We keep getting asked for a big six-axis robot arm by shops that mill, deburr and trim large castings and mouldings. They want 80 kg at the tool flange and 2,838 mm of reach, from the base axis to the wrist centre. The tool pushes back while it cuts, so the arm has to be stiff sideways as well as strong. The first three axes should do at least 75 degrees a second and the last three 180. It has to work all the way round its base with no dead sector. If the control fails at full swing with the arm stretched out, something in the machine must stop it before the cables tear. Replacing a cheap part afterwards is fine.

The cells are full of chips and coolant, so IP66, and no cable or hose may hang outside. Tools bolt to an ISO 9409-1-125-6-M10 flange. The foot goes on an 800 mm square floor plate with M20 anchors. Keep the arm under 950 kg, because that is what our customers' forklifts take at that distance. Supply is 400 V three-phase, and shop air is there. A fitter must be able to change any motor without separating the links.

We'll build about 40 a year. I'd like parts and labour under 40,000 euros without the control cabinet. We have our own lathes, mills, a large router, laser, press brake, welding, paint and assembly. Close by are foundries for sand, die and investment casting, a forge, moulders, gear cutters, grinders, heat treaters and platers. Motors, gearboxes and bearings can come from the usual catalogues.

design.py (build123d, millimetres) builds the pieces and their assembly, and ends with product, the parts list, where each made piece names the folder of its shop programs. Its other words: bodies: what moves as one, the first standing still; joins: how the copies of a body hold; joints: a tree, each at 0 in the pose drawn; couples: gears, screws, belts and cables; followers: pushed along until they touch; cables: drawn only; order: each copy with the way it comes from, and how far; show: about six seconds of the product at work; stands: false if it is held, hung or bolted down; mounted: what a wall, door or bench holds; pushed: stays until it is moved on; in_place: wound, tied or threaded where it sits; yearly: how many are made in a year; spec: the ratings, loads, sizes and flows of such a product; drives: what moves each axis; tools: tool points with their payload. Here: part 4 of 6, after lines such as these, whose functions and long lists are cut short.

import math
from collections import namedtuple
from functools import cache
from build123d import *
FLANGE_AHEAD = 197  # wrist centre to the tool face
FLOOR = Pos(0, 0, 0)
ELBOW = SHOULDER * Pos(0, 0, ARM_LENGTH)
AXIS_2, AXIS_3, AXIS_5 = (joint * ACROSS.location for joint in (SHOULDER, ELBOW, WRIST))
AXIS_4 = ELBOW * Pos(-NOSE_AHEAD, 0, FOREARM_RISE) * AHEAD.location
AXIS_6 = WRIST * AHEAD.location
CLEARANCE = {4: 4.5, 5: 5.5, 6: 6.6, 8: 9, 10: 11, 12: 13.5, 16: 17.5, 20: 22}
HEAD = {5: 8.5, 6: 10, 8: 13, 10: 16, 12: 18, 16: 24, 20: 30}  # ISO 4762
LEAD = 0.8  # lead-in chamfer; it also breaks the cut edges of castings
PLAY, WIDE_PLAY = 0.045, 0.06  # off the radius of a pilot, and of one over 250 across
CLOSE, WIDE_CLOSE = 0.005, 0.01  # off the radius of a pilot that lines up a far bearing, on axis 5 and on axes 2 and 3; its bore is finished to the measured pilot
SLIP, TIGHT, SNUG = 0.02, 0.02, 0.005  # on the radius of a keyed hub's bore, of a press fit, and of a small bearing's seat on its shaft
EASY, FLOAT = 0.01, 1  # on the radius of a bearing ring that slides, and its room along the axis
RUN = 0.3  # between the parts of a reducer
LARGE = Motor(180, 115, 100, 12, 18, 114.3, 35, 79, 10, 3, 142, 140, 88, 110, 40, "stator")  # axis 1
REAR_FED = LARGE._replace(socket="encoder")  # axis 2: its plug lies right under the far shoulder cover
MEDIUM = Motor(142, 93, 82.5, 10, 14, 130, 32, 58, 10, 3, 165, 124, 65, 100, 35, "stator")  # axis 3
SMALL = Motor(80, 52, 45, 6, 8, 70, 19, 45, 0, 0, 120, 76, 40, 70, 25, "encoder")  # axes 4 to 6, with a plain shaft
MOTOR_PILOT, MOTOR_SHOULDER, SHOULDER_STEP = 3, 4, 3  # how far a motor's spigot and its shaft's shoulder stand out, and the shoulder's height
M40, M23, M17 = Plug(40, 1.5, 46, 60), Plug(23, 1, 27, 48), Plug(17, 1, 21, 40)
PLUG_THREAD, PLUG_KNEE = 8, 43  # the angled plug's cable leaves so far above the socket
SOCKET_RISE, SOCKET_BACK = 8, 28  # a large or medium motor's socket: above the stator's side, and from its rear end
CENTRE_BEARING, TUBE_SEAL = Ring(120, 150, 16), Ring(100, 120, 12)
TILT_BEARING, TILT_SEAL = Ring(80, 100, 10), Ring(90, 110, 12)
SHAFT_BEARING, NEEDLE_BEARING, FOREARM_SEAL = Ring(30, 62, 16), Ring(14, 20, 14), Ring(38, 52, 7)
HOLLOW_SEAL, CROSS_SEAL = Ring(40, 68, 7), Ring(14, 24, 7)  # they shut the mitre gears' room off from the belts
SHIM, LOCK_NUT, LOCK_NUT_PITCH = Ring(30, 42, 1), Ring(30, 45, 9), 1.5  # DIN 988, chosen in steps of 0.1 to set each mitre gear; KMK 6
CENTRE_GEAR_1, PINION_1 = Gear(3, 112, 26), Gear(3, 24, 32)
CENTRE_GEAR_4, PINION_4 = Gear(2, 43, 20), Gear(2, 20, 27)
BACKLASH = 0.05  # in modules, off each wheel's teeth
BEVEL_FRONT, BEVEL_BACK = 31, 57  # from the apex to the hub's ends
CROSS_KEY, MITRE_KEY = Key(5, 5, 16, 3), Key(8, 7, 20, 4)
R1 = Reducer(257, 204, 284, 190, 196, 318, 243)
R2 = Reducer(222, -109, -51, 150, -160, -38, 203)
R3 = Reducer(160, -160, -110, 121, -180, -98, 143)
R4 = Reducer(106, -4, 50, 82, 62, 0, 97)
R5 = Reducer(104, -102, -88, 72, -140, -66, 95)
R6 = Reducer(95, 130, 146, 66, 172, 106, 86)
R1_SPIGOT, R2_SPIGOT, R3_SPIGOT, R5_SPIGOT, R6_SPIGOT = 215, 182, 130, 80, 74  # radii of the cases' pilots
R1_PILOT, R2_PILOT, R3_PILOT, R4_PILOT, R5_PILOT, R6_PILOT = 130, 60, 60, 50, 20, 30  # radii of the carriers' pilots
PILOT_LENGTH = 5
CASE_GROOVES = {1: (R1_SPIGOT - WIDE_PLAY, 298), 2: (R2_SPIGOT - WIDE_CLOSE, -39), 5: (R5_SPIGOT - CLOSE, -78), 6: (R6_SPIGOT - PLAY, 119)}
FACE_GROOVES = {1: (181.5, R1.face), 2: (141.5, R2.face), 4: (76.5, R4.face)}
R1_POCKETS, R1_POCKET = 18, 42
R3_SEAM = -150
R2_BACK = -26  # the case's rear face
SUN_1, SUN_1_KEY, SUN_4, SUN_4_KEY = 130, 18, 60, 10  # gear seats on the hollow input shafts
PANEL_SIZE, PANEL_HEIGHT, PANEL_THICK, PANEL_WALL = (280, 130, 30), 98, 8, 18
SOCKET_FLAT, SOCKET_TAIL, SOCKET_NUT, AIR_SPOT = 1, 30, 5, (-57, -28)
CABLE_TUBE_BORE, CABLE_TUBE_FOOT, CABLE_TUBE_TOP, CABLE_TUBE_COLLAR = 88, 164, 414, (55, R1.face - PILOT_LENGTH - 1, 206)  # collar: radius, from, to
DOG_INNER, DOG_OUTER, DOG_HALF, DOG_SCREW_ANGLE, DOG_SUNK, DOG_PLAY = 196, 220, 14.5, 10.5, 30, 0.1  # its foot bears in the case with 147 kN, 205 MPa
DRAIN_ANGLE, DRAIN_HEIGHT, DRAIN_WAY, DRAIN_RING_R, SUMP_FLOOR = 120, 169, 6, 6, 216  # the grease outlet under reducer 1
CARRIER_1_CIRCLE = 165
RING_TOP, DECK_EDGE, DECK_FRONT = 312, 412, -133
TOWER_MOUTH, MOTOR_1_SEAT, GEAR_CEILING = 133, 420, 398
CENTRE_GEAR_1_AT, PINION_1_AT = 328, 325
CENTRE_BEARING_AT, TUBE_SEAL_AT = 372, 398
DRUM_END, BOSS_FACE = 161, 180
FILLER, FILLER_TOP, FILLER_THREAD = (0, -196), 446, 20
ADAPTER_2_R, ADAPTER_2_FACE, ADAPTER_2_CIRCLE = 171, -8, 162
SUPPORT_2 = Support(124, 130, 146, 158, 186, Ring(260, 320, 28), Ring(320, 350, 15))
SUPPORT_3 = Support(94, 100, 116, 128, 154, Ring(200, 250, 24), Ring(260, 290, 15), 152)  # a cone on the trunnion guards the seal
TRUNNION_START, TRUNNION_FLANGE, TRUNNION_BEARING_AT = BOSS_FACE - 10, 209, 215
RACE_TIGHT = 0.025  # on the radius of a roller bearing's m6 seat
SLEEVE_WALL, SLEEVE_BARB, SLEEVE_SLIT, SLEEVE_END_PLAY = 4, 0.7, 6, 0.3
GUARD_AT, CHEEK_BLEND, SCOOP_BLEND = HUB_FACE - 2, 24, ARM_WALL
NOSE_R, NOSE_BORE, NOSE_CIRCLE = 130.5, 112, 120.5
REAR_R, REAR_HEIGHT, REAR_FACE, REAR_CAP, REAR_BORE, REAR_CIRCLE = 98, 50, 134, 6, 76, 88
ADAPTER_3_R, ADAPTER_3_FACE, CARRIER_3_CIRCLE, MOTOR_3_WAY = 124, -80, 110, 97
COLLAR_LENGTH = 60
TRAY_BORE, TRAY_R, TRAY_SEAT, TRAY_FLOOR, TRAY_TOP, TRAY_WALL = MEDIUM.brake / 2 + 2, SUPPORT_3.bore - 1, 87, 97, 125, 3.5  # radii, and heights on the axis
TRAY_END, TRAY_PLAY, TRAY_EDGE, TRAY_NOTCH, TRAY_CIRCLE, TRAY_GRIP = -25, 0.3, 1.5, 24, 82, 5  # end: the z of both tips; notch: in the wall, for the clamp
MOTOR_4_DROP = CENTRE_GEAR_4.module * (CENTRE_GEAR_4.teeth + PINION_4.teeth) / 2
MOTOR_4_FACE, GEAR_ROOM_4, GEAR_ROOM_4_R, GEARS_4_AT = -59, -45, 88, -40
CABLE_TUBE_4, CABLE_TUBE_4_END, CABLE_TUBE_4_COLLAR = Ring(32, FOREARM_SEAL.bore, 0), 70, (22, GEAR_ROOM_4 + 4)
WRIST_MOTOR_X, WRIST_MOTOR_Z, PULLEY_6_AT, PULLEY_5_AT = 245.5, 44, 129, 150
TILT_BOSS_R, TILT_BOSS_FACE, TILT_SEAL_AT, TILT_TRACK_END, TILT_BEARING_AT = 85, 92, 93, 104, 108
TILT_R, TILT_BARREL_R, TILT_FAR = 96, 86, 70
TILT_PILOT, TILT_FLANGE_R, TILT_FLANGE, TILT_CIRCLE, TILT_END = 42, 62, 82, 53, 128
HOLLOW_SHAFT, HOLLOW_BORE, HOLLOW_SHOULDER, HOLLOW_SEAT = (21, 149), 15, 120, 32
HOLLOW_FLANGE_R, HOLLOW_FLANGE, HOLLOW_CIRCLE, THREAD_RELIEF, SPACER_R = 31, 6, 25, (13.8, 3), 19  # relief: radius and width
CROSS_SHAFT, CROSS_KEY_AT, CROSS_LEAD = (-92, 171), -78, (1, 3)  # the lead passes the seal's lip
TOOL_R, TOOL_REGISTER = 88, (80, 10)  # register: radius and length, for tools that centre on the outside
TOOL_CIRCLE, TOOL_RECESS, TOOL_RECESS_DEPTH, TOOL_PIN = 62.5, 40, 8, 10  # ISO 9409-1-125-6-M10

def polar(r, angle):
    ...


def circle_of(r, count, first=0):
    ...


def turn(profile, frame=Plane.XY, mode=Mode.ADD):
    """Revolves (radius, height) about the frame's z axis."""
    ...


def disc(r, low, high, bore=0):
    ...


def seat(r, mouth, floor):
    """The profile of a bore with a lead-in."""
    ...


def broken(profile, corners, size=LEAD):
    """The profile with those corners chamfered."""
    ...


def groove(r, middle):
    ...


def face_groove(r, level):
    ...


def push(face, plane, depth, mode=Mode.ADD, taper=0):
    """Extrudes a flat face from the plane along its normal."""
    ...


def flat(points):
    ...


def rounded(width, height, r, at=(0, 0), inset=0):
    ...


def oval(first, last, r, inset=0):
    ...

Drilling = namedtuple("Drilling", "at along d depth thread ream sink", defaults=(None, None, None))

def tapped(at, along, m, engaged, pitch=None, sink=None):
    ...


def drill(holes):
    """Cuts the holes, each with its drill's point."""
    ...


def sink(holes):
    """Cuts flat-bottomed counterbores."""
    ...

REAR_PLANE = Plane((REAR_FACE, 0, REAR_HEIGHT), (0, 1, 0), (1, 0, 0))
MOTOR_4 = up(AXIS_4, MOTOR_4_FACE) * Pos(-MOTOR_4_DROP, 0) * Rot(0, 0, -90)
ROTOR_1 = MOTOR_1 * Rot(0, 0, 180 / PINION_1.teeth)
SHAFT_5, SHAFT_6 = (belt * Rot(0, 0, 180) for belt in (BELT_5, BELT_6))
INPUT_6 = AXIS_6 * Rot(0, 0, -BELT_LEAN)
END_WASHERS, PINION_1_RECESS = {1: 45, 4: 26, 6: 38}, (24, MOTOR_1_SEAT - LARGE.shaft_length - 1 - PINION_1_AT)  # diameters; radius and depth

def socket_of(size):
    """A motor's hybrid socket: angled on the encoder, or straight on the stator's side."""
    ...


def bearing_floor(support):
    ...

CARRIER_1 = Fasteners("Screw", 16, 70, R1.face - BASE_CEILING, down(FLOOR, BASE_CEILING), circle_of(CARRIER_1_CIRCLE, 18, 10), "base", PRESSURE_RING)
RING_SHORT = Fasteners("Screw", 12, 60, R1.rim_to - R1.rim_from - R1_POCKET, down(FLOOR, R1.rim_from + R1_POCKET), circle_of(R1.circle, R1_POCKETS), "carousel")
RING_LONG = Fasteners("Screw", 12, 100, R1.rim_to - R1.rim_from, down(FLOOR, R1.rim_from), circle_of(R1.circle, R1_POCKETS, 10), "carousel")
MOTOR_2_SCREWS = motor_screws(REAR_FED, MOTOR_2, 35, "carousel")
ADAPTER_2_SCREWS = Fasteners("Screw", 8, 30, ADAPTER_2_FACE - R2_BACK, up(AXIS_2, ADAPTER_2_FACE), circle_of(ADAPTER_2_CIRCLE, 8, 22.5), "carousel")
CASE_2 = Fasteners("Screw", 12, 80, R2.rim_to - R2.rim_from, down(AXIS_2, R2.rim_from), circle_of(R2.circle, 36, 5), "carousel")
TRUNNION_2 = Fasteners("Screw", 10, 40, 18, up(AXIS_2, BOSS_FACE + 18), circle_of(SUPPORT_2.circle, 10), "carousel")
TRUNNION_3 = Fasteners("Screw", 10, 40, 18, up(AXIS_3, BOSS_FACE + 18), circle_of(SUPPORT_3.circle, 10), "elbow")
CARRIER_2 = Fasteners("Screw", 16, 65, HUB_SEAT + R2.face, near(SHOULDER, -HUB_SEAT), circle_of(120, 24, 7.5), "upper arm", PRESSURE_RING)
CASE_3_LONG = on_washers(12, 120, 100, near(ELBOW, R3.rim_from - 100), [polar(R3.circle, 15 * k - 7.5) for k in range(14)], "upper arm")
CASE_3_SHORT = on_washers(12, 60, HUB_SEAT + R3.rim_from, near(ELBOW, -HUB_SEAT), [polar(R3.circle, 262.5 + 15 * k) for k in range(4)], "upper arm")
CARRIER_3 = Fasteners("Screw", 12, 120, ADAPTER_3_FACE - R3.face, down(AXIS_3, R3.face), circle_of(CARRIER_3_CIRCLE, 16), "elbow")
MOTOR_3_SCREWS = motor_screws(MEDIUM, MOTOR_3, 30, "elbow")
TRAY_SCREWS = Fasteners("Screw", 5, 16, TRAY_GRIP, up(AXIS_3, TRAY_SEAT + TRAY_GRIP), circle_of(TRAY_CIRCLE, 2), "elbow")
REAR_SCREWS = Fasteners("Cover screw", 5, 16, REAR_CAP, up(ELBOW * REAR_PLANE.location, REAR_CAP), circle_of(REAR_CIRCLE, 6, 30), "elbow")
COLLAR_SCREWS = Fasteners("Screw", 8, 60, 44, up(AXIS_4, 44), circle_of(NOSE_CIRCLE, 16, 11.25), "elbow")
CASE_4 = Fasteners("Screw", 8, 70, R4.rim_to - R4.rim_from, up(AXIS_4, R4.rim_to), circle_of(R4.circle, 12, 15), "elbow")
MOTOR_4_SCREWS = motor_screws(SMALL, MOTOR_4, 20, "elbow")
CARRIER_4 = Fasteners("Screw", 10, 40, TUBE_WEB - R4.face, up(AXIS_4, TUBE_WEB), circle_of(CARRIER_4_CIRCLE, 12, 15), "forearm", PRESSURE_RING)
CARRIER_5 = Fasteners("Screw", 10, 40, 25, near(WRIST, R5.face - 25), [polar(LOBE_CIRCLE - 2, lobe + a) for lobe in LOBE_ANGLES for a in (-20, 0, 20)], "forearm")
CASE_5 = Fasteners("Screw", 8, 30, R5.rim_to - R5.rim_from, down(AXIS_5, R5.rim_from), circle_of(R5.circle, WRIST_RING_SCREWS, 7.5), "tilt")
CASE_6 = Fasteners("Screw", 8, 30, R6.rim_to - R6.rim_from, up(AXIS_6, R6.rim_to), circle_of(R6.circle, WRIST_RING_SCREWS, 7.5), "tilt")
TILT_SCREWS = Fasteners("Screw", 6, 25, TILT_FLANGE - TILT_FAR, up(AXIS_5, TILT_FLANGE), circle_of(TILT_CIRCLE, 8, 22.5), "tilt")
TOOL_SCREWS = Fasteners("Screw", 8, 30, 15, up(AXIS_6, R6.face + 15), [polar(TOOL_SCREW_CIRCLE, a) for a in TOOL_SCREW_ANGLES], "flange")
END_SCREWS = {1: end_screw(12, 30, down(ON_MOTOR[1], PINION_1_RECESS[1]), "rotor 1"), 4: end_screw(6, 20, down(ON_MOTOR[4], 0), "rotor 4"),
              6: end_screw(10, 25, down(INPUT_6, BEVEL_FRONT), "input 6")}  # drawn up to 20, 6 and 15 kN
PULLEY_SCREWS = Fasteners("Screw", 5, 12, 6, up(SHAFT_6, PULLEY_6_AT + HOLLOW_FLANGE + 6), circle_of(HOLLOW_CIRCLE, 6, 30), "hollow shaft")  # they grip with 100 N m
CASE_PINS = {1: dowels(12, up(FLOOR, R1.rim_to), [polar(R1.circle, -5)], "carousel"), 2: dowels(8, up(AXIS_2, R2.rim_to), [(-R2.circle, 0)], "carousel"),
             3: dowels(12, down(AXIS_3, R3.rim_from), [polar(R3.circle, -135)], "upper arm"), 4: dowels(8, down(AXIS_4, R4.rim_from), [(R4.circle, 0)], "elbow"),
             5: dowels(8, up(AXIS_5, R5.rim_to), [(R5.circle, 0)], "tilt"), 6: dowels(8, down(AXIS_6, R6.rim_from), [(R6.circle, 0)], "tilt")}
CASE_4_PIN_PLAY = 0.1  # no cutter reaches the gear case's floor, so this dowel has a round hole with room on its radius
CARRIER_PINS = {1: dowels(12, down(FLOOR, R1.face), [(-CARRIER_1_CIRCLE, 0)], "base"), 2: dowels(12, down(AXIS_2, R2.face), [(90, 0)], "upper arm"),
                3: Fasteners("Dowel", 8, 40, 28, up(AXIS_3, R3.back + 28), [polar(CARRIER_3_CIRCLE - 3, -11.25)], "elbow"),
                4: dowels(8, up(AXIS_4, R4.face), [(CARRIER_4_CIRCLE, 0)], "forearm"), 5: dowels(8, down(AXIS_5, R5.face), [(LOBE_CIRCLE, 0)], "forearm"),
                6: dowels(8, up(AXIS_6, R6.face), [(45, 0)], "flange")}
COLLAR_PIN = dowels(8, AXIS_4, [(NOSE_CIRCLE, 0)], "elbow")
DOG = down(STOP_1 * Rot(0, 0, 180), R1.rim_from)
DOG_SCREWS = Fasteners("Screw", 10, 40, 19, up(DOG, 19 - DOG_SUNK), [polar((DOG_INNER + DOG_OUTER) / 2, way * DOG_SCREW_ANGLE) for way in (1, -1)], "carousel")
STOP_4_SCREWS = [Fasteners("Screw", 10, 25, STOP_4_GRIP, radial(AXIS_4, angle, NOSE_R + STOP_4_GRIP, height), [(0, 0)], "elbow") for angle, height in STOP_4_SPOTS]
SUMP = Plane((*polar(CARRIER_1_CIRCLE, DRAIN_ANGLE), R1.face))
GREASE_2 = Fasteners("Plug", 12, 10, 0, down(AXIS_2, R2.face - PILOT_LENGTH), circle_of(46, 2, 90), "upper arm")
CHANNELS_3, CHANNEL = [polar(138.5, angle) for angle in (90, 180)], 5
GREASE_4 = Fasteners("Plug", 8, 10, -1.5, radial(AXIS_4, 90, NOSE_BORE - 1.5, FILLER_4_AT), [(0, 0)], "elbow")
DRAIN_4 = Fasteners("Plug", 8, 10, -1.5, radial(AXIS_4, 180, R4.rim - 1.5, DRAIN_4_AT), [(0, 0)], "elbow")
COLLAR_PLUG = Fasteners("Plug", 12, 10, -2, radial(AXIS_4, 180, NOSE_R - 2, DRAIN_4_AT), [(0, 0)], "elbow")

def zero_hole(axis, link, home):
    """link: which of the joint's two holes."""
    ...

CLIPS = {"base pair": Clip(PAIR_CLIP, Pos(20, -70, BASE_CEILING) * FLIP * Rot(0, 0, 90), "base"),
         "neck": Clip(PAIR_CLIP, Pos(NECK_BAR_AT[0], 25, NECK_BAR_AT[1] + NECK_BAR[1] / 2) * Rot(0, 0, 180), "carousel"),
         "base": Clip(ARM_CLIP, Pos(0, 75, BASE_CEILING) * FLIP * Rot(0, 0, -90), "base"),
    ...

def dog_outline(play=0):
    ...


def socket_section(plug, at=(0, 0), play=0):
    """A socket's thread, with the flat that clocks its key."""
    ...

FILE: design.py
# ---------------------------------------------------------------- turned pieces, in heights on their joint's axis

def cable_tube(bore, r, tight, low, high, collar_r, collar_from, collar_to):
    """Pressed in up to its collar, which the reducer then traps; a lip seal runs near its upper end."""
    return broken([(bore / 2, low), (r + tight, low), (r + tight, collar_from), (collar_r, collar_from), (collar_r, collar_to), (r, collar_to), (r, high), (bore / 2, high)],
                  [0, 1, 4, 6, 7], 1)


def trunnion_profile(support, stock=0):
    """stock is left on the pilot, the seal's track and the bearing's seat, which are ground."""
    pilot, track, race, end = support.pilot - WIDE_CLOSE + stock, support.seal.bore / 2 + stock, support.bearing.bore / 2 + RACE_TIGHT + stock, bearing_floor(support) + 2
    inside = broken([(support.bore, TRUNNION_START), (pilot, TRUNNION_START), (pilot, BOSS_FACE)], [1])
    rim = [(track, BOSS_FACE), (support.guard, GUARD_AT - 2), (support.guard, GUARD_AT), (track, GUARD_AT)] if support.guard else [(track - LEAD, BOSS_FACE), (track, BOSS_FACE + LEAD)]
    outside = [(track, TRUNNION_FLANGE), (support.pilot + 6, TRUNNION_FLANGE), (support.pilot + 6, TRUNNION_BEARING_AT), (race, TRUNNION_BEARING_AT), (race, end), (support.bore, end)]
    return broken(inside + rim + outside, [len(inside + rim) + k for k in (0, 4, 5)])


def trunnion_groove(support):
    return support.pilot - WIDE_CLOSE, (TRUNNION_START + BOSS_FACE) / 2


def sleeve_waist(support):
    """From the barb's crest down its square back, which hooks behind the trunnion, and on to the collar."""
    r, back = support.bore - 0.1, TRUNNION_START - SLEEVE_END_PLAY
    return [(support.bore + SLEEVE_BARB, back), (r, back), (r, bearing_floor(support) + 2)]


def sleeve_profile(support, waist=True):
    r, end = support.bore, bearing_floor(support) + 2
    middle = sleeve_waist(support) if waist else [(r + SLEEVE_BARB, end)]
    return broken([(r + 5, end + 4), (r - SLEEVE_WALL, end + 4), (r - SLEEVE_WALL, TRUNNION_START - 7), (r - 0.7, TRUNNION_START - 7), (r + SLEEVE_BARB, TRUNNION_START - 2.5), *middle,
                   (r + 5, end)], [0, 1, 2], 1.5)


CABLE_TUBE_1_GROOVE = (CABLE_TUBE_COLLAR[0] - PLAY, sum(CABLE_TUBE_COLLAR[1:]) / 2 + 1)
CABLE_TUBE_1 = cable_tube(CABLE_TUBE_BORE, TUBE_SEAL.bore / 2, 2.5 * TIGHT, CABLE_TUBE_FOOT, CABLE_TUBE_TOP, CABLE_TUBE_1_GROOVE[0], *CABLE_TUBE_COLLAR[1:])
FOREARM_CABLE_TUBE = cable_tube(CABLE_TUBE_4.bore, CABLE_TUBE_4.outside / 2, 2 * TIGHT, MOTOR_4_FACE, CABLE_TUBE_4_END, CABLE_TUBE_4_COLLAR[0], GEAR_ROOM_4, CABLE_TUBE_4_COLLAR[1])
ADAPTER_2 = broken([(45, R2_BACK - 10), (R2.carrier + RUN - PLAY, R2_BACK - 10), (R2.carrier + RUN - PLAY, R2_BACK), (ADAPTER_2_R, R2_BACK), (ADAPTER_2_R, ADAPTER_2_FACE),
                    (LARGE.pilot / 2, ADAPTER_2_FACE),
                    (LARGE.pilot / 2, ADAPTER_2_FACE - MOTOR_PILOT - 1), (45, ADAPTER_2_FACE - MOTOR_PILOT - 1)], [0, 1, 3, 4, 5])
ADAPTER_2_GROOVE = (R2.carrier + RUN - PLAY, R2_BACK - 5)
ADAPTER_3 = broken([(R3_PILOT, R3.back), (ADAPTER_3_R - WIDE_CLOSE, R3.back), (ADAPTER_3_R - WIDE_CLOSE, ADAPTER_3_FACE), (MEDIUM.pilot / 2, ADAPTER_3_FACE),
                    (MEDIUM.pilot / 2, ADAPTER_3_FACE - MOTOR_PILOT - 1), (R3_PILOT, ADAPTER_3_FACE - MOTOR_PILOT - 1)], [0, 1, 2, 3])
ADAPTER_3_GROOVE = (ADAPTER_3_R - WIDE_CLOSE, (R3.back + ADAPTER_3_FACE) / 2)
TRAY = broken(broken([(TRAY_BORE, TRAY_SEAT), (TRAY_R, TRAY_SEAT), (TRAY_R, TRAY_FLOOR), (TRAY_BORE + TRAY_WALL, TRAY_FLOOR), (TRAY_BORE + TRAY_WALL, TRAY_TOP), (TRAY_BORE, TRAY_TOP)],
                     [2, 4], TRAY_EDGE), [0, 1])
GEAR_CASE = broken([(CABLE_TUBE_4.outside / 2, MOTOR_4_FACE), (NOSE_BORE - 0.5, MOTOR_4_FACE), (NOSE_BORE - 0.5, -16), (NOSE_BORE - PLAY, -15), (NOSE_BORE - PLAY, 0), (NOSE_R, 0),
                    (NOSE_R, COLLAR_LENGTH), (R4.rim, COLLAR_LENGTH),
                    (R4.rim, R4.rim_from), (GEAR_ROOM_4_R, R4.rim_from), (GEAR_ROOM_4_R, GEAR_ROOM_4), (CABLE_TUBE_4.outside / 2, GEAR_ROOM_4)], [0, 1, 5, 6, 7])
GEAR_CASE_GROOVE = (NOSE_BORE - PLAY, -8)
REAR_LID = broken([(0, -10), (REAR_BORE - PLAY, -10), (REAR_BORE - PLAY, 0), (REAR_R, 0), (REAR_R, REAR_CAP), (0, REAR_CAP)], [1, 4], 1.5)
REAR_LID_GROOVE = (REAR_BORE - PLAY, -5)
# The hollow shaft is pressed through both inner rings and their spacer, up to its shoulder; its nut clamps mitre gear, shim, rings and spacer.
# The outer rings slide in the trunnion, whose shoulder is shorter than the spacer by the end play.
INNER_BEARING_AT, OUTER_BEARING_AT, SHAFT_SEAT, END_PLAY = BEVEL_BACK + SHIM.width, HOLLOW_SHOULDER - SHAFT_BEARING.width, SHAFT_BEARING.outside / 2 + EASY, 0.1
SPACER_ENDS, HOLLOW_SEAL_AT = (INNER_BEARING_AT + SHAFT_BEARING.width, OUTER_BEARING_AT), TILT_END - HOLLOW_SEAL.width
SPACER = broken(disc(SPACER_R, *SPACER_ENDS, SHAFT_BEARING.bore / 2 + 0.1), [0, 1, 2, 3], 0.5)
TILT_TRUNNION_GROOVE = (TILT_PILOT - CLOSE, TILT_FAR - 6)
NEEDLE_AT = HOLLOW_SHAFT[1] - NEEDLE_BEARING.width
CROSS = broken([(0, CROSS_SHAFT[0]), (CROSS_SEAL.bore / 2, CROSS_SHAFT[0]), (CROSS_SEAL.bore / 2, CROSS_SHAFT[1] - CROSS_LEAD[1]), (CROSS_SEAL.bore / 2 - CROSS_LEAD[0], CROSS_SHAFT[1]),
                (0, CROSS_SHAFT[1])], [1], 0.5)
BEVEL_KEY_AT = 46
MITRE_KEYSEAT, CROSS_KEYSEAT = (MITRE_KEY, SHAFT_BEARING.bore / 2, BEVEL_KEY_AT), (CROSS_KEY, NEEDLE_BEARING.bore / 2, CROSS_KEY_AT)
TOOL_FLANGE = broken([(0, R6.face + PILOT_LENGTH + 1), (R6_PILOT, R6.face + PILOT_LENGTH + 1), (R6_PILOT, R6.face), (TOOL_R, R6.face), (TOOL_R, FLANGE_AHEAD - TOOL_REGISTER[1]),
                      (TOOL_REGISTER[0], FLANGE_AHEAD - TOOL_REGISTER[1]), (TOOL_REGISTER[0], FLANGE_AHEAD), (TOOL_RECESS, FLANGE_AHEAD),
                      (TOOL_RECESS, FLANGE_AHEAD - TOOL_RECESS_DEPTH), (0, FLANGE_AHEAD - TOOL_RECESS_DEPTH)], [2, 3, 4, 6, 7])


def make_turned(profile, ring=None, holes=(), counterbores=()):
    with BuildPart() as piece:
        turn(profile)
        if ring:
            turn(groove(*ring), mode=Mode.SUBTRACT)
        if counterbores:
            sink(counterbores)
        if holes:
            drill(holes)
    return piece.part


def make_base_cable_tube():
    return make_turned(CABLE_TUBE_1, CABLE_TUBE_1_GROOVE)


def make_forearm_cable_tube():
    return make_turned(FOREARM_CABLE_TUBE)


def make_sleeve(support):
    """Lines the trunnion for the cables. It is slit, so that a hand closes it to snap it in or to draw it out."""
    with BuildPart() as sleeve:
        turn(sleeve_profile(support))
        key_bar(SLEEVE_SLIT, support.boss, TRUNNION_START - 10, bearing_floor(support) + 10, Mode.SUBTRACT)
    return sleeve.part


def make_shoulder_sleeve():
    return make_sleeve(SUPPORT_2)


def make_cable_sleeve():
    return make_sleeve(SUPPORT_3)


def tray_gap():
    """The open side, where the harness leaves for the keel."""
    return rounded(2 * TRAY_R + 40, TRAY_R, 12, (0, TRAY_R / 2 - TRAY_END))


def tray_notch():
    return rounded(TRAY_NOTCH, TRAY_NOTCH, 6, (-TRAY_NOTCH / 4, 0)), Plane(AXIS_3.inverse() * CLIPS["tray"].place), TRAY_TOP - TRAY_FLOOR


def tray_holes():
    return TRAY_SCREWS.clear(AXIS_3), CLIPS["tray"].screw.tapped(AXIS_3, TRAY_FLOOR - TRAY_SEAT), TRAY_SCREWS.sunk(AXIS_3, TRAY_FLOOR - TRAY_SEAT - TRAY_GRIP)


def make_loop_tray():
    """Carries the elbow's end of the harness loop, and keeps it off the warm motor"""
    clear, tapped_holes, counterbores = tray_holes()
    with BuildPart() as tray:
        add(make_turned(TRAY, None, clear + tapped_holes, counterbores))
        push(tray_gap(), Plane.XY.offset(TRAY_TOP), TRAY_SEAT - TRAY_TOP, Mode.SUBTRACT)
        push(*tray_notch(), Mode.SUBTRACT)
    return tray.part


def trunnion_holes(support):
    screws, axis = (TRUNNION_2, AXIS_2) if support is SUPPORT_2 else (TRUNNION_3, AXIS_3)
    return screws.clear(axis), screws.sunk(axis, TRUNNION_FLANGE - BOSS_FACE - screws.grip)


def make_shoulder_trunnion():
    return make_turned(trunnion_profile(SUPPORT_2), trunnion_groove(SUPPORT_2), *trunnion_holes(SUPPORT_2))


def make_trunnion():
    return make_turned(trunnion_profile(SUPPORT_3), trunnion_groove(SUPPORT_3), *trunnion_holes(SUPPORT_3))


def adapter_2_holes():
    return ADAPTER_2_SCREWS.clear(AXIS_2) + MOTOR_2_SCREWS.tapped(AXIS_2, ADAPTER_2_FACE - R2_BACK + 10) + CLIPS["drum"].screw.tapped(AXIS_2)


def make_shoulder_adapter():
    return make_turned(ADAPTER_2, ADAPTER_2_GROOVE, adapter_2_holes())


def adapter_3_holes():
    thick = ADAPTER_3_FACE - R3.back
    clear = [hole._replace(along=-hole.along) for hole in CARRIER_3.clear(AXIS_3, CARRIER_3.grip, thick + 0.5)]
    return clear, MOTOR_3_SCREWS.tapped(AXIS_3, thick), CARRIER_PINS[3].slot(AXIS_3, -0.5, thick + 1)


def make_elbow_adapter():
    clear, tapped_holes, slot = adapter_3_holes()
    with BuildPart() as adapter:
        add(make_turned(ADAPTER_3, ADAPTER_3_GROOVE, clear + tapped_holes))
        push(*slot, Mode.SUBTRACT)
    return adapter.part


MOTOR_4_SEAT, PINION_4_WAY = Plane((-MOTOR_4_DROP, 0, 0)), 24

def gear_case_holes():
    others = CASE_4.tapped(AXIS_4) + CASE_PINS[4].reamed(AXIS_4, -1, CASE_4_PIN_PLAY) + COLLAR_PIN.reamed(AXIS_4, -1) + [zero_hole(4, 0, AXIS_4)]
    others += [GREASE_4.tapped(AXIS_4)[0]._replace(depth=NOSE_BORE - GEAR_ROOM_4_R + 1), *COLLAR_PLUG.tapped(AXIS_4, through=NOSE_R - R4.rim)]
    others += [hole for screw in STOP_4_SCREWS for hole in screw.tapped(AXIS_4)]
    return COLLAR_SCREWS.sunk(AXIS_4, COLLAR_LENGTH - COLLAR_SCREWS.grip), COLLAR_SCREWS.clear(AXIS_4), others, MOTOR_4_SCREWS.tapped(AXIS_4, GEAR_ROOM_4 - MOTOR_4_FACE)


def make_gear_case():
    """The collar behind the forearm tube: it holds reducer 4, its spur stage and its motor."""
    counterbores, collar, others, motor = gear_case_holes()
    with BuildPart() as case:
        add(make_turned(GEAR_CASE, GEAR_CASE_GROOVE, collar + others + motor, counterbores))
        turn(seat(SMALL.pilot / 2, MOTOR_4_FACE, MOTOR_4_FACE + MOTOR_PILOT + 1), MOTOR_4_SEAT, Mode.SUBTRACT)
        turn(disc(PINION_4_WAY, MOTOR_4_FACE, GEAR_ROOM_4), MOTOR_4_SEAT, Mode.SUBTRACT)
    return case.part


def rear_cap_holes():
    """For its screws; two of them, turned into the threads between, jack it off"""
    return REAR_SCREWS.clear(ELBOW * REAR_PLANE.location), [tapped((*spot, REAR_CAP), (0, 0, -1), 5, REAR_CAP) for spot in circle_of(REAR_CIRCLE, 2)]


def make_rear_cap():
    clear, jacking = rear_cap_holes()
    return make_turned(REAR_LID, REAR_LID_GROOVE, clear + jacking)


def tilt_trunnion_profile(stock=0):
    """stock is left on the pilot, the seal's track and the bearing's seat, which are ground."""
    pilot, track, race = TILT_PILOT - CLOSE + stock, TILT_SEAL.bore / 2 + stock, TILT_BEARING.bore / 2 - SLIP + stock
    low, high = INNER_BEARING_AT + SHAFT_BEARING.width, OUTER_BEARING_AT - END_PLAY
    return broken([(SHAFT_SEAT, INNER_BEARING_AT), (pilot, INNER_BEARING_AT), (pilot, TILT_FAR), (TILT_FLANGE_R, TILT_FAR),
                   (TILT_FLANGE_R, TILT_FLANGE), (track, TILT_FLANGE), (track, TILT_TRACK_END - stock), (43, TILT_TRACK_END + 2), (43, TILT_BEARING_AT - FLOAT),
                   (race, TILT_BEARING_AT - FLOAT), (race, TILT_END), (HOLLOW_SEAL.outside / 2, TILT_END), (HOLLOW_SEAL.outside / 2, HOLLOW_SEAL_AT), (SHAFT_SEAT, HOLLOW_SEAL_AT),
                   (SHAFT_SEAT, high), (27, high), (27, low), (SHAFT_SEAT, low)], [0, 1, 3, 4, 10, 11, 13], 0.5)


def tilt_trunnion_holes():
    return TILT_SCREWS.clear(AXIS_5)


def make_tilt_trunnion():
    return make_turned(tilt_trunnion_profile(), TILT_TRUNNION_GROOVE, tilt_trunnion_holes())


def key_outline(key):
    return oval(-key.length / 2, key.length / 2, key.width / 2)


def keyseat_plane(key, r, at):
    return Plane((r - key.depth, 0, at), (0, 0, 1), (1, 0, 0))


def cut_keyseat(key, r, at):
    push(key_outline(key), keyseat_plane(key, r, at), key.height, Mode.SUBTRACT)


def hollow_profile(stock=0):
    """stock is left on the bearings' seats and the seal's track, which are ground."""
    (start, end), flange, relief_end = HOLLOW_SHAFT, PULLEY_6_AT + HOLLOW_FLANGE, BEVEL_FRONT + THREAD_RELIEF[1]
    race, track, pilot = SHAFT_BEARING.bore / 2 + SNUG + stock, HOLLOW_SEAL.bore / 2 + stock, HOLLOW_SEAT / 2 - SLIP
    seal, needle = CROSS_SEAL.outside / 2, NEEDLE_BEARING.outside / 2 - TIGHT - stock
    return broken([(seal, start), (LOCK_NUT.bore / 2, start), (LOCK_NUT.bore / 2, BEVEL_FRONT), (race, relief_end), (race, HOLLOW_SHOULDER), (track, HOLLOW_SHOULDER), (track, PULLEY_6_AT),
                   (HOLLOW_FLANGE_R, PULLEY_6_AT), (HOLLOW_FLANGE_R, flange), (pilot, flange), (pilot, end), (needle, end), (needle, NEEDLE_AT), (HOLLOW_BORE / 2, NEEDLE_AT),
                   (HOLLOW_BORE / 2, start + CROSS_SEAL.width), (seal, start + CROSS_SEAL.width)], [0, 1, 5, 7, 8, 10, 11], 0.6)


def make_hollow_shaft():
    with BuildPart() as shaft:
        turn(hollow_profile())
        turn(disc(SPACER_R, BEVEL_FRONT, BEVEL_FRONT + THREAD_RELIEF[1], THREAD_RELIEF[0]), mode=Mode.SUBTRACT)
        cut_keyseat(*MITRE_KEYSEAT)
        drill(PULLEY_SCREWS.tapped(SHAFT_6))
    return shaft.part


def make_bearing_spacer():
    return make_turned(SPACER)


def make_cross_shaft():
    with BuildPart() as shaft:
        turn(CROSS)
        cut_keyseat(*CROSS_KEYSEAT)
    return shaft.part


def tool_flange_holes():
    face, inward = Vector(0, 0, FLANGE_AHEAD), (0, 0, -1)
    tool = [tapped(face + spot, inward, 10, 14) for spot in circle_of(TOOL_CIRCLE, 6, 30)]
    pin = Drilling(face + (TOOL_CIRCLE, 0), Vector(inward), TOOL_PIN - 0.2, 13, None, TOOL_PIN)
    return tool, [pin], TOOL_SCREWS.clear(AXIS_6), TOOL_SCREWS.sunk(AXIS_6, FLANGE_AHEAD - R6.face - TOOL_SCREWS.grip)


def tool_flange_clocking():
    return [*CARRIER_PINS[6].reamed(AXIS_6, -1), zero_hole(6, 1, AXIS_6)]


def make_tool_flange():
    tool, pin, clear, counterbores = tool_flange_holes()
    return make_turned(TOOL_FLANGE, None, tool + pin + clear + tool_flange_clocking(), counterbores)


# ---------------------------------------------------------------- spur gears

def flank_angle(gear, r):
    """Half a tooth's angle at radius r, in degrees; the pressure angle is 20."""
    pitch = gear.module * gear.teeth / 2
    involute = lambda a: math.tan(a) - a
    return math.degrees((math.pi / 2 - BACKLASH) / gear.teeth + involute(math.radians(20)) - involute(math.acos(min(1, pitch * math.cos(math.radians(20)) / r))))


def tooth_flank(gear):
    """(radius, angle) from the root to the tip."""
    pitch = gear.module * gear.teeth / 2
    root, foot, tip = pitch - 1.25 * gear.module, max(pitch - 0.9 * gear.module, pitch * math.cos(math.radians(20))), pitch + gear.module
    fillet_points = [(root + rise * gear.module, flank_angle(gear, foot) + math.degrees(wider * gear.module / root)) for rise, wider in ((0, 0.2), (0.2, 0.03))]
    return [*fillet_points, *[(r, flank_angle(gear, r)) for r in (foot, pitch, tip)]]


def gear_outline(gear):
    step, (root, knee, foot, middle, tip) = 360 / gear.teeth, tooth_flank(gear)
    at = lambda point, side: polar(point[0], side * point[1])
    with BuildLine() as tooth:
        for side in (-1, 1):
            Polyline(at(root, side), at(knee, side), at(foot, side))
            ThreePointArc(at(foot, side), at(middle, side), at(tip, side))
        ThreePointArc(at(tip, -1), at(tip, 0), at(tip, 1))
        ThreePointArc(at(root, 1), polar(root[0], step / 2), polar(root[0], step - root[1]))
    return Face(Wire([edge.rotate(Axis.Z, k * step) for k in range(gear.teeth) for edge in tooth.edges()]))


def key_bar(width, reach, low, high, mode=Mode.ADD):
    """A key, or its way, on the +x side of the axis."""
    push(flat([(0, -width / 2), (reach, -width / 2), (reach, width / 2), (0, width / 2)]), Plane.XY.offset(low), high - low, mode)


# All four are shrunk on at 160 C against a shoulder; the fit alone holds pinion 4 with 15 times its peak torque. keyway: from the axis to its floor; hub and recess: radius and length.
Wheel = namedtuple("Wheel", "gear bore key keyway hub recess", defaults=(None,) * 4)
WHEELS = {"centre 1": Wheel(CENTRE_GEAR_1, SUN_1 - 0.07, SUN_1_KEY, SUN_1 / 2 + 4.4), "centre 4": Wheel(CENTRE_GEAR_4, SUN_4 - 0.05, SUN_4_KEY, SUN_4 / 2 + 3.3),
          "pinion 1": Wheel(PINION_1, LARGE.shaft - 0.03, LARGE.key, LARGE.shaft / 2 + LARGE.key_rise + 0.3, (30, MOTOR_1_SEAT - MOTOR_SHOULDER - PINION_1_AT), PINION_1_RECESS),
          "pinion 4": Wheel(PINION_4, SMALL.shaft - 0.02, hub=(17, SMALL.shaft_length + 1 - MOTOR_SHOULDER))}


def wheel_blank(wheel, stock=0):
    """The profile before the teeth are cut; stock is left in the bore."""
    tip, width, r = wheel.gear.module * (wheel.gear.teeth / 2 + 1), wheel.gear.width, wheel.bore / 2 - stock
    if not wheel.hub:
        return broken(disc(tip, 0, width, r), [0, 3])
    hub, length = wheel.hub
    mouth = [(r, wheel.recess[1]), wheel.recess, (wheel.recess[0], 0)] if wheel.recess else [(r, 0)]
    return broken([(tip, 0), (tip, width), (hub, width), (hub, length), (r, length), *mouth], [3, 4, 5, 7])


def make_wheel(wheel):
    length, floor = wheel.hub[1] if wheel.hub else wheel.gear.width, wheel.recess[1] if wheel.recess else 0
    with BuildPart() as part:
        push(gear_outline(wheel.gear), Plane.XY, wheel.gear.width)
        if wheel.hub:
            turn(broken(disc(wheel.hub[0], wheel.gear.width, length), [2]))
        if wheel.recess:
            turn(seat(wheel.recess[0], 0, floor), mode=Mode.SUBTRACT)
        turn(seat(wheel.bore / 2, floor, length), mode=Mode.SUBTRACT)
        turn(seat(wheel.bore / 2, length, length - 2), mode=Mode.SUBTRACT)
        if wheel.key:
            key_bar(wheel.key, wheel.keyway, 0, length, Mode.SUBTRACT)
    return part.part


def make_centre_gear_1():
    return make_wheel(WHEELS["centre 1"])


def make_pinion_1():
    return make_wheel(WHEELS["pinion 1"])


def make_centre_gear_4():
    return make_wheel(WHEELS["centre 4"])


def make_pinion_4():
    return make_wheel(WHEELS["pinion 4"])


# ---------------------------------------------------------------- bought: cycloidal reducers. Each has a case, a carrier in its own main bearings, and an input

FIT = 0.03  # round a shaft in its own bearings
REDUCER_FRAMES = {1: FLOOR, 2: AXIS_2, 3: AXIS_3, 4: AXIS_4, 5: AXIS_5, 6: AXIS_6}
GREASE_WAYS_3 = [Drilling(Vector(x, -z, R3.rim_from + rise), way.normalized(), CHANNEL, depth) for x, z in CHANNELS_3
                 for rise, way, depth in ((0, Vector(0, 0, 1), 7), (5, Vector(-x, z, 0), 18))]
GREASE_WAYS_1 = [Drilling(SUMP.origin, SUMP.z_dir, DRAIN_WAY, SUMP_FLOOR - R1.face + 4),
                 Drilling(SUMP.offset(SUMP_FLOOR - R1.face).origin, Vector(polar(1, DRAIN_ANGLE)), CHANNEL, R1.carrier - CARRIER_1_CIRCLE + 1)]
REDUCER_HOLES = {  # holes in the case and in the carrier, besides those of the dowels
    1: (RING_SHORT.clear(FLOOR) + RING_LONG.clear(FLOOR) + DOG_SCREWS.tapped(FLOOR), CARRIER_1.tapped(FLOOR) + GREASE_WAYS_1),
    2: (CASE_2.clear(AXIS_2) + ADAPTER_2_SCREWS.tapped(AXIS_2),
        CARRIER_2.tapped(AXIS_2) + [hole._replace(depth=R2.back - R2.face + PILOT_LENGTH) for hole in GREASE_2.tapped(AXIS_2)]),
    3: (CASE_3_LONG.tapped(AXIS_3) + CASE_3_SHORT.tapped(AXIS_3) + GREASE_WAYS_3, CARRIER_3.clear(AXIS_3)),
    4: (CASE_4.clear(AXIS_4) + [DRAIN_4.tapped(AXIS_4)[0]._replace(depth=R4.rim - R4.carrier + 1)], CARRIER_4.tapped(AXIS_4)),
    5: (CASE_5.clear(AXIS_5) + [Drilling(Vector(*spot, R5.back), Vector(0, 0, -1), 12, 6) for spot in circle_of(55, 4)], CARRIER_5.tapped(AXIS_5)),
    6: (CASE_6.clear(AXIS_6), TOOL_SCREWS.tapped(AXIS_6))}


def make_reducer_case(axis, outside, size, ends, race):
    """outside: its outer profile from the first end to the second; race: heights of the groove in which the carrier runs."""
    with BuildPart() as case:
        turn([(size.carrier + RUN, ends[0]), *outside, (size.carrier + RUN, ends[1])])
        turn(disc(size.carrier + 5 + FIT, race[0] - FIT, race[1] + FIT), mode=Mode.SUBTRACT)
        if axis in CASE_GROOVES:
            turn(groove(*CASE_GROOVES[axis]), mode=Mode.SUBTRACT)
        if axis == 5:  # its rear cover, round the input
            turn(disc(size.carrier + 1, size.back - 5, size.back, INPUTS[5][0] + FIT))
        if axis == 1:
            for spot in range(R1_POCKETS):
                push(rounded(60, R1_POCKET, 8, (R1.circle + 14, 0)), Plane.XY.rotated((0, 0, 360 * spot / R1_POCKETS)).offset(R1.rim_from), R1_POCKET, Mode.SUBTRACT)
            push(dog_outline(DOG_PLAY), Plane(DOG), -DOG_SUNK, Mode.SUBTRACT)
        drill(REDUCER_HOLES[axis][0] + CASE_PINS[axis].reamed(REDUCER_FRAMES[axis], 1))
    return case.part


def make_reducer_carrier(axis, profile, size, race):
    with BuildPart() as carrier:
        turn(profile)
        turn(disc(size.carrier + 5, *race, size.carrier - 1))
        if axis in FACE_GROOVES:
            turn(face_groove(*FACE_GROOVES[axis]), mode=Mode.SUBTRACT)
        if axis == 1:
            turn(face_groove(DRAIN_RING_R, 0), SUMP, Mode.SUBTRACT)
        drill(REDUCER_HOLES[axis][1] + CARRIER_PINS[axis].reamed(REDUCER_FRAMES[axis], 1))
    return carrier.part


INPUTS = {2: (30, -130), 3: (26, -165), 5: (16, -112)}  # radius and inner end


def input_outline(axis, high, grown=0):
    r, low = INPUTS[axis][0] + grown, INPUTS[axis][1] - grown
    return [(r, high), (r, low + 12 + 2 * grown), (r + 4, low + 12 + 2 * grown), (r + 4, low), (0, low)]


RACES = {1: (255, 275), 2: (-100, -60), 3: (-150, -120), 4: (8, 38), 5: (-110, -80), 6: (122, 154)}


def make_reducer_1_case():
    outside = broken([(R1.rim, R1.rim_from), (R1.rim, R1.rim_to), (R1_SPIGOT - WIDE_PLAY, R1.rim_to), (R1_SPIGOT - WIDE_PLAY, RING_TOP), (R1.carrier + 5, RING_TOP)], [3])
    return make_reducer_case(1, outside, R1, (R1.rim_from, RING_TOP), RACES[1])


def make_reducer_1_carrier():
    collar_r, _, collar_top = CABLE_TUBE_COLLAR
    profile = [(collar_r, R1.face - PILOT_LENGTH), (R1_PILOT - WIDE_PLAY, R1.face - PILOT_LENGTH), (R1_PILOT - WIDE_PLAY, R1.face), (R1.carrier, R1.face), (R1.carrier, R1.back),
               (SUN_1 / 2 + FIT, R1.back), (SUN_1 / 2 + FIT, 286 - FIT), (51, 286 - FIT), (51, collar_top + 0.5), (collar_r, collar_top + 0.5)]
    return make_reducer_carrier(1, broken(profile, [0, 1]), R1, RACES[1])


def make_reducer_1_input():
    top = CENTRE_GEAR_1_AT + CENTRE_GEAR_1.width
    with BuildPart() as sun:
        turn([(52, 286), (SUN_1 / 2, 286), (SUN_1 / 2, R1.back + 2), (75, R1.back + 2), (75, CENTRE_GEAR_1_AT), (SUN_1 / 2, CENTRE_GEAR_1_AT), (SUN_1 / 2, top), (64, top),
              (64, CENTRE_BEARING_AT),
              (CENTRE_BEARING.bore / 2 + TIGHT / 2, CENTRE_BEARING_AT), (CENTRE_BEARING.bore / 2 + TIGHT / 2, CENTRE_BEARING_AT + CENTRE_BEARING.width),
              (52, CENTRE_BEARING_AT + CENTRE_BEARING.width)])
        key_bar(SUN_1_KEY, SUN_1 / 2 + 4, CENTRE_GEAR_1_AT, top)
        turn(disc(52, 280, 400), mode=Mode.SUBTRACT)
    return sun.part


def make_reducer_2_case():
    outside = [(R2_SPIGOT - 12, -149), (R2_SPIGOT, -144), (R2_SPIGOT, R2.rim_from), (R2.rim, R2.rim_from), (R2.rim, R2.rim_to), (R2_SPIGOT - WIDE_CLOSE, R2.rim_to),
               (R2_SPIGOT - WIDE_CLOSE, R2_BACK - 1), (R2_SPIGOT - 1, R2_BACK)]
    return make_reducer_case(2, outside, R2, (-149, R2_BACK), RACES[2])


def make_reducer_2_carrier():
    profile = [(0, R2.face - PILOT_LENGTH), (R2_PILOT - WIDE_CLOSE, R2.face - PILOT_LENGTH), (R2_PILOT - WIDE_CLOSE, R2.face), (170, R2.face), (170, -151), (R2.carrier, -151), (R2.carrier, R2.back),
               *input_outline(2, R2.back, FIT)]
    return make_reducer_carrier(2, broken(profile, [1]), R2, RACES[2])


def make_input_gear(axis, high, bore, key, key_rise, depth):
    """It runs in the carrier, and takes a keyed shaft; a motor's ends 2 short of the floor."""
    with BuildPart() as gear:
        turn([(0, high), *input_outline(axis, high)])
        turn(seat(bore / 2, high, high - depth), mode=Mode.SUBTRACT)
        key_bar(key, bore / 2 + key_rise + 0.3, high - depth, high, Mode.SUBTRACT)
    return gear.part


def make_reducer_2_input():
    return make_input_gear(2, ADAPTER_2_FACE - 8, LARGE.shaft + 2 * SLIP, LARGE.key, LARGE.key_rise, LARGE.shaft_length - 6)


def make_reducer_3_case():
    outside = [(R3_SPIGOT - 1, -178), (R3_SPIGOT - WIDE_CLOSE, -177), (R3_SPIGOT - WIDE_CLOSE, R3.rim_from), (R3.rim - 2, R3.rim_from), (R3.rim - 2, R3_SEAM), (R3.rim, R3_SEAM),
               (R3.rim, R3.rim_to - 3), (R3.rim - 3, R3.rim_to)]
    return make_reducer_case(3, outside, R3, (-178, R3.rim_to), RACES[3])


def make_reducer_3_carrier():
    profile = [(0, R3.face), (R3.carrier, R3.face), (R3.carrier, R3.back), (R3_PILOT - WIDE_CLOSE, R3.back), (R3_PILOT - WIDE_CLOSE, R3.back + PILOT_LENGTH),
               *input_outline(3, R3.back + PILOT_LENGTH, FIT)]
    return make_reducer_carrier(3, broken(profile, [4]), R3, RACES[3])


def make_reducer_3_input():
    return make_input_gear(3, ADAPTER_3_FACE - 8, MEDIUM.shaft + 2 * SLIP, MEDIUM.key, MEDIUM.key_rise, MEDIUM.shaft_length - 6)


def make_reducer_4_case():
    return make_reducer_case(4, [(R4.rim - 1, R4.rim_from), (R4.rim - PLAY, R4.rim_from + 1), (R4.rim - PLAY, R4.rim_to)], R4, (R4.rim_from, R4.rim_to), RACES[4])


def make_reducer_4_carrier():
    end, seal = R4.face + PILOT_LENGTH, FOREARM_SEAL
    profile = [(SUN_4 / 2 + FIT, R4.back), (R4.carrier, R4.back), (R4.carrier, R4.face), (R4_PILOT - PLAY, R4.face), (R4_PILOT - PLAY, end), (seal.outside / 2, end),
               (seal.outside / 2, end - seal.width), (20, end - seal.width), (20, 52 + FIT), (36 + FIT, 52 + FIT), (36 + FIT, 12 - FIT), (SUN_4 / 2 + FIT, 12 - FIT)]
    return make_reducer_carrier(4, broken(profile, [4]), R4, RACES[4])


def make_reducer_4_input():
    top = GEARS_4_AT + 1 + CENTRE_GEAR_4.width
    with BuildPart() as sun:
        turn([(0, GEARS_4_AT), (SUN_4 / 2, GEARS_4_AT), (SUN_4 / 2, top), (35, top), (35, -2), (SUN_4 / 2, -2), (SUN_4 / 2, 12), (36, 12), (36, 52), (0, 52)])
        key_bar(SUN_4_KEY, SUN_4 / 2 + 3, GEARS_4_AT + 1, top)
        turn(disc(21, GEARS_4_AT, 52), mode=Mode.SUBTRACT)
    return sun.part


def make_reducer_5_case():
    outside = [(82, -128), (86, -124), (86, R5.rim_from), (R5.rim, R5.rim_from), (R5.rim, R5.rim_to), (R5_SPIGOT - CLOSE, R5.rim_to), (R5_SPIGOT - CLOSE, R5.back - 1),
               (R5_SPIGOT - 1, R5.back)]
    return make_reducer_case(5, outside, R5, (-128, R5.back), RACES[5])


def make_reducer_5_carrier():
    profile = [(0, R5.face - PILOT_LENGTH), (R5_PILOT - CLOSE, R5.face - PILOT_LENGTH), (R5_PILOT - CLOSE, R5.face), (87, R5.face), (87, -130), (R5.carrier, -130), (R5.carrier, R5.back - 6),
               *input_outline(5, R5.back - 6, FIT)]
    return make_reducer_carrier(5, broken(profile, [1]), R5, RACES[5])


def make_reducer_5_input():
    return make_input_gear(5, R5.back, NEEDLE_BEARING.bore - TIGHT, CROSS_KEY.width, CROSS_KEY.height - CROSS_KEY.depth, R5.back - CROSS_SHAFT[0])


def make_reducer_6_case():
    outside = [(R6_SPIGOT - 1, R6.back), (R6_SPIGOT - PLAY, R6.back + 1), (R6_SPIGOT - PLAY, R6.rim_from), (R6.rim, R6.rim_from), (R6.rim, R6.rim_to), (78, R6.rim_to), (78, R6.face - 3)]
    return make_reducer_case(6, outside, R6, (R6.back, R6.face - 3), RACES[6])


def make_reducer_6_carrier():
    profile = [(18 + FIT, R6.back), (R6.carrier, R6.back), (R6.carrier, R6.face), (R6_PILOT - PLAY, R6.face), (R6_PILOT - PLAY, R6.face + PILOT_LENGTH), (0, R6.face + PILOT_LENGTH),
               (0, 150 + FIT), (18 + FIT, 150 + FIT)]
    return make_reducer_carrier(6, broken(profile, [4]), R6, RACES[6])


def make_reducer_6_input():
    r = SHAFT_BEARING.bore / 2
    with BuildPart() as shaft:
        turn(broken([(0, BEVEL_FRONT + 1), (r, BEVEL_FRONT + 1), (r, BEVEL_BACK + SHIM.width), (18, BEVEL_BACK + SHIM.width), (18, 150), (0, 150)], [1]))
        cut_keyseat(*MITRE_KEYSEAT)
        drill(END_SCREWS[6].tapped(INPUT_6))
    return shaft.part


# ---------------------------------------------------------------- bought: servo motors. The flange lies on z = 0, the shaft points to +z

def motor_outline(size, bare):
    with BuildSketch() as sketch:
        Rectangle(size.square, size.square)
        Circle(size.corner, mode=Mode.INTERSECT)
        with Locations(*circle_of(size.circle, 4, 45)):
            Circle(HEAD[size.screw] / 2 + 3 if bare else CLEARANCE[size.screw] / 2, mode=Mode.SUBTRACT)
        if bare:  # the corners are open for the screws
            with PolarLocations(size.circle + 15, 4, 45):
                Rectangle(30, 2 * size.square, mode=Mode.SUBTRACT)
    return sketch.sketch


def add_socket(size):
    plug, foot = M17 if size is SMALL else M40, 28 if size.socket == "encoder" else SOCKET_RISE + 1
    frame = Plane(socket_of(size))
    push(rounded(plug.outside - 1, plug.outside - 1, 4), frame, -foot)
    turn(disc(plug.thread / 2, 0, PLUG_THREAD), frame)

def make_stator(size):
    with BuildPart() as stator:
        push(motor_outline(size, False), Plane.XY, -size.flange)
        push(motor_outline(size, True), Plane.XY.offset(-size.flange), size.flange - size.stator)
        turn(broken(disc(size.pilot / 2 - PLAY, 0, MOTOR_PILOT), [2], 0.5))
        if size.socket == "stator":
            add_socket(size)
        turn(disc(size.shaft / 2 + FIT, -size.stator, MOTOR_PILOT), mode=Mode.SUBTRACT)
        turn(disc(size.shaft / 2 + SHOULDER_STEP + FIT, -size.stator / 2, MOTOR_PILOT), mode=Mode.SUBTRACT)
        turn(disc(0.28 * size.square + 0.6, 14 - size.stator - FIT, -size.flange - 8 + FIT), mode=Mode.SUBTRACT)
    return stator.part


CENTRE_HOLES = {LARGE: END_SCREWS[1].tapped(ROTOR_1), SMALL: END_SCREWS[4].tapped(MOTOR_4)}  # DIN 332 D


def make_rotor(size):
    r, pack, end = size.shaft / 2, 0.28 * size.square, -size.stator - size.brake_length
    with BuildPart() as rotor:
        turn(broken([(0, end - 12), (5, end - 12), (5, end + 2), (r, end + 2), (r, 14 - size.stator), (pack, 14 - size.stator), (pack, -size.flange - 8),
                     (r + SHOULDER_STEP, -size.flange - 8), (r + SHOULDER_STEP, MOTOR_SHOULDER), (r, MOTOR_SHOULDER), (r, size.shaft_length), (0, size.shaft_length)], [10]))
        turn(disc(0.36 * size.brake, -size.stator - 16, -size.stator - 10))  # brake disc
        if size.key:
            key_bar(size.key, r + size.key_rise, size.shaft_length * 0.45, size.shaft_length - 2)
        if size in CENTRE_HOLES:
            drill(CENTRE_HOLES[size])
    return rotor.part


def make_brake(size):
    with BuildPart() as brake:
        turn(broken(disc(size.brake / 2, -size.stator - size.brake_length, -size.stator, size.shaft / 2 + 1), [1], 2))
        turn(disc(0.36 * size.brake + 2, -size.stator - 16.3, -size.stator - 9.7), mode=Mode.SUBTRACT)
    return brake.part


def make_encoder(size):
    start = -size.stator - size.brake_length
    with BuildPart() as encoder:
        turn(broken(disc(size.encoder / 2, start - size.encoder_length, start), [1], 3))
        turn(disc(5.5, start - 13, start), mode=Mode.SUBTRACT)
        if size.socket == "encoder":
            add_socket(size)
        if size is SMALL:  # the socket's neck
            turn(disc(9, start - size.encoder_length - 5, start - size.encoder_length))
        if size is REAR_FED:
            push(rounded(40, 24, 4, (-size.encoder / 2 - 10, 15)), Plane.XY.offset(start - 4), 8 - size.encoder_length)
    return encoder.part


def make_plug(plug):
    with BuildPart() as body:
        turn([(plug.thread / 2, 0), (plug.outside / 2, 0), (plug.outside / 2, 16), (plug.outside / 2 - 2, 18), (plug.outside / 2 - 2, plug.length - 8), (plug.outside / 2 - 4.5, plug.length),
              (0, plug.length), (0, PLUG_THREAD + 1), (plug.thread / 2, PLUG_THREAD + 1)])
    return body.part


def make_angled_plug(plug):
    """Its cable leaves toward +x."""
    r = plug.outside / 2
    with BuildPart() as body:
        turn(broken([(plug.thread / 2, 0), (r, 0), (r, 16), (r - 2, 18), (r - 2, PLUG_KNEE + r - 3), (0, PLUG_KNEE + r - 3), (0, PLUG_THREAD + 1), (plug.thread / 2, PLUG_THREAD + 1)], [4], 9))
        turn([(0, 0), (r - 5, 0), (r - 5, plug.length - 8), (r - 9, plug.length), (0, plug.length)], Plane.YZ.shift_origin((0, 0, PLUG_KNEE)))
    return body.part


def make_panel_socket(plug):
    """A hybrid socket with its keyed insert. It goes through the panel from behind, and its flange seals there."""
    r = plug.thread / 2
    with BuildPart() as socket:
        push(socket_section(plug), Plane.XY.offset(-PANEL_THICK), PANEL_THICK + 22)
        turn([(0, 0), (r + 5, 0), (r + 5, -4), (r - 1, -4), (r - 1, 6 - SOCKET_TAIL), (r - 4, -SOCKET_TAIL), (0, -SOCKET_TAIL)], Plane.XY.offset(-PANEL_THICK))
        turn(disc(r - 3, 10, 22), mode=Mode.SUBTRACT)
        with Locations((r - 3, 0, 15)):
            Box(3, 2, 10)
    return socket.part


def make_socket_nut(plug):
    with BuildPart() as nut:
        push(hexagon(plug.outside), Plane.XY, SOCKET_NUT)
        turn(disc(plug.thread / 2, 0, SOCKET_NUT), mode=Mode.SUBTRACT)
    return nut.part


def make_air_fitting(thread, r, length):
    with BuildPart() as fitting:
        push(hexagon(thread + 7), Plane.XY, 9)
        turn([(0, -8), (thread / 2, -8), (thread / 2, 0), (thread / 2 + 2, 0), (thread / 2 + 2, 9), (r, 10), (r, length - 2), (r - 2, length), (0, length)])
        turn(disc(2.5, -8, length), mode=Mode.SUBTRACT)
    return fitting.part


def make_filler_plug():
    """DIN 910"""
    with BuildPart() as filler:
        turn(broken([(0, -14), (FILLER_THREAD / 2, -14), (FILLER_THREAD / 2, 0), (12.5, 0), (12.5, 4), (0, 4)], [1]))
        push(hexagon(19), Plane.XY, 12)
    return filler.part


# ---------------------------------------------------------------- bought: bearings, seals, belts, bevel gears, small parts

def raceway(size, rollers=False):
    return size.bore / 2 + (0.125 if rollers else 0.16) * (size.outside - size.bore)


def ball_track(size, grown=0):
    return disc(raceway(size) + 1, 0.3 * size.width - grown, 0.7 * size.width + grown, raceway(size) - 0.04 * (size.outside - size.bore) - grown)


def make_inner_ring(size, rollers=False):
    """A roller bearing's is plain, with a lead-in for the rollers."""
    with BuildPart() as ring:
        turn(broken(broken(disc(raceway(size, rollers), 0, size.width, size.bore / 2), [2], 2 if rollers else 0.3), [0, 4], 0.3))
        if not rollers:
            turn(ball_track(size, FIT), mode=Mode.SUBTRACT)
    return ring.part
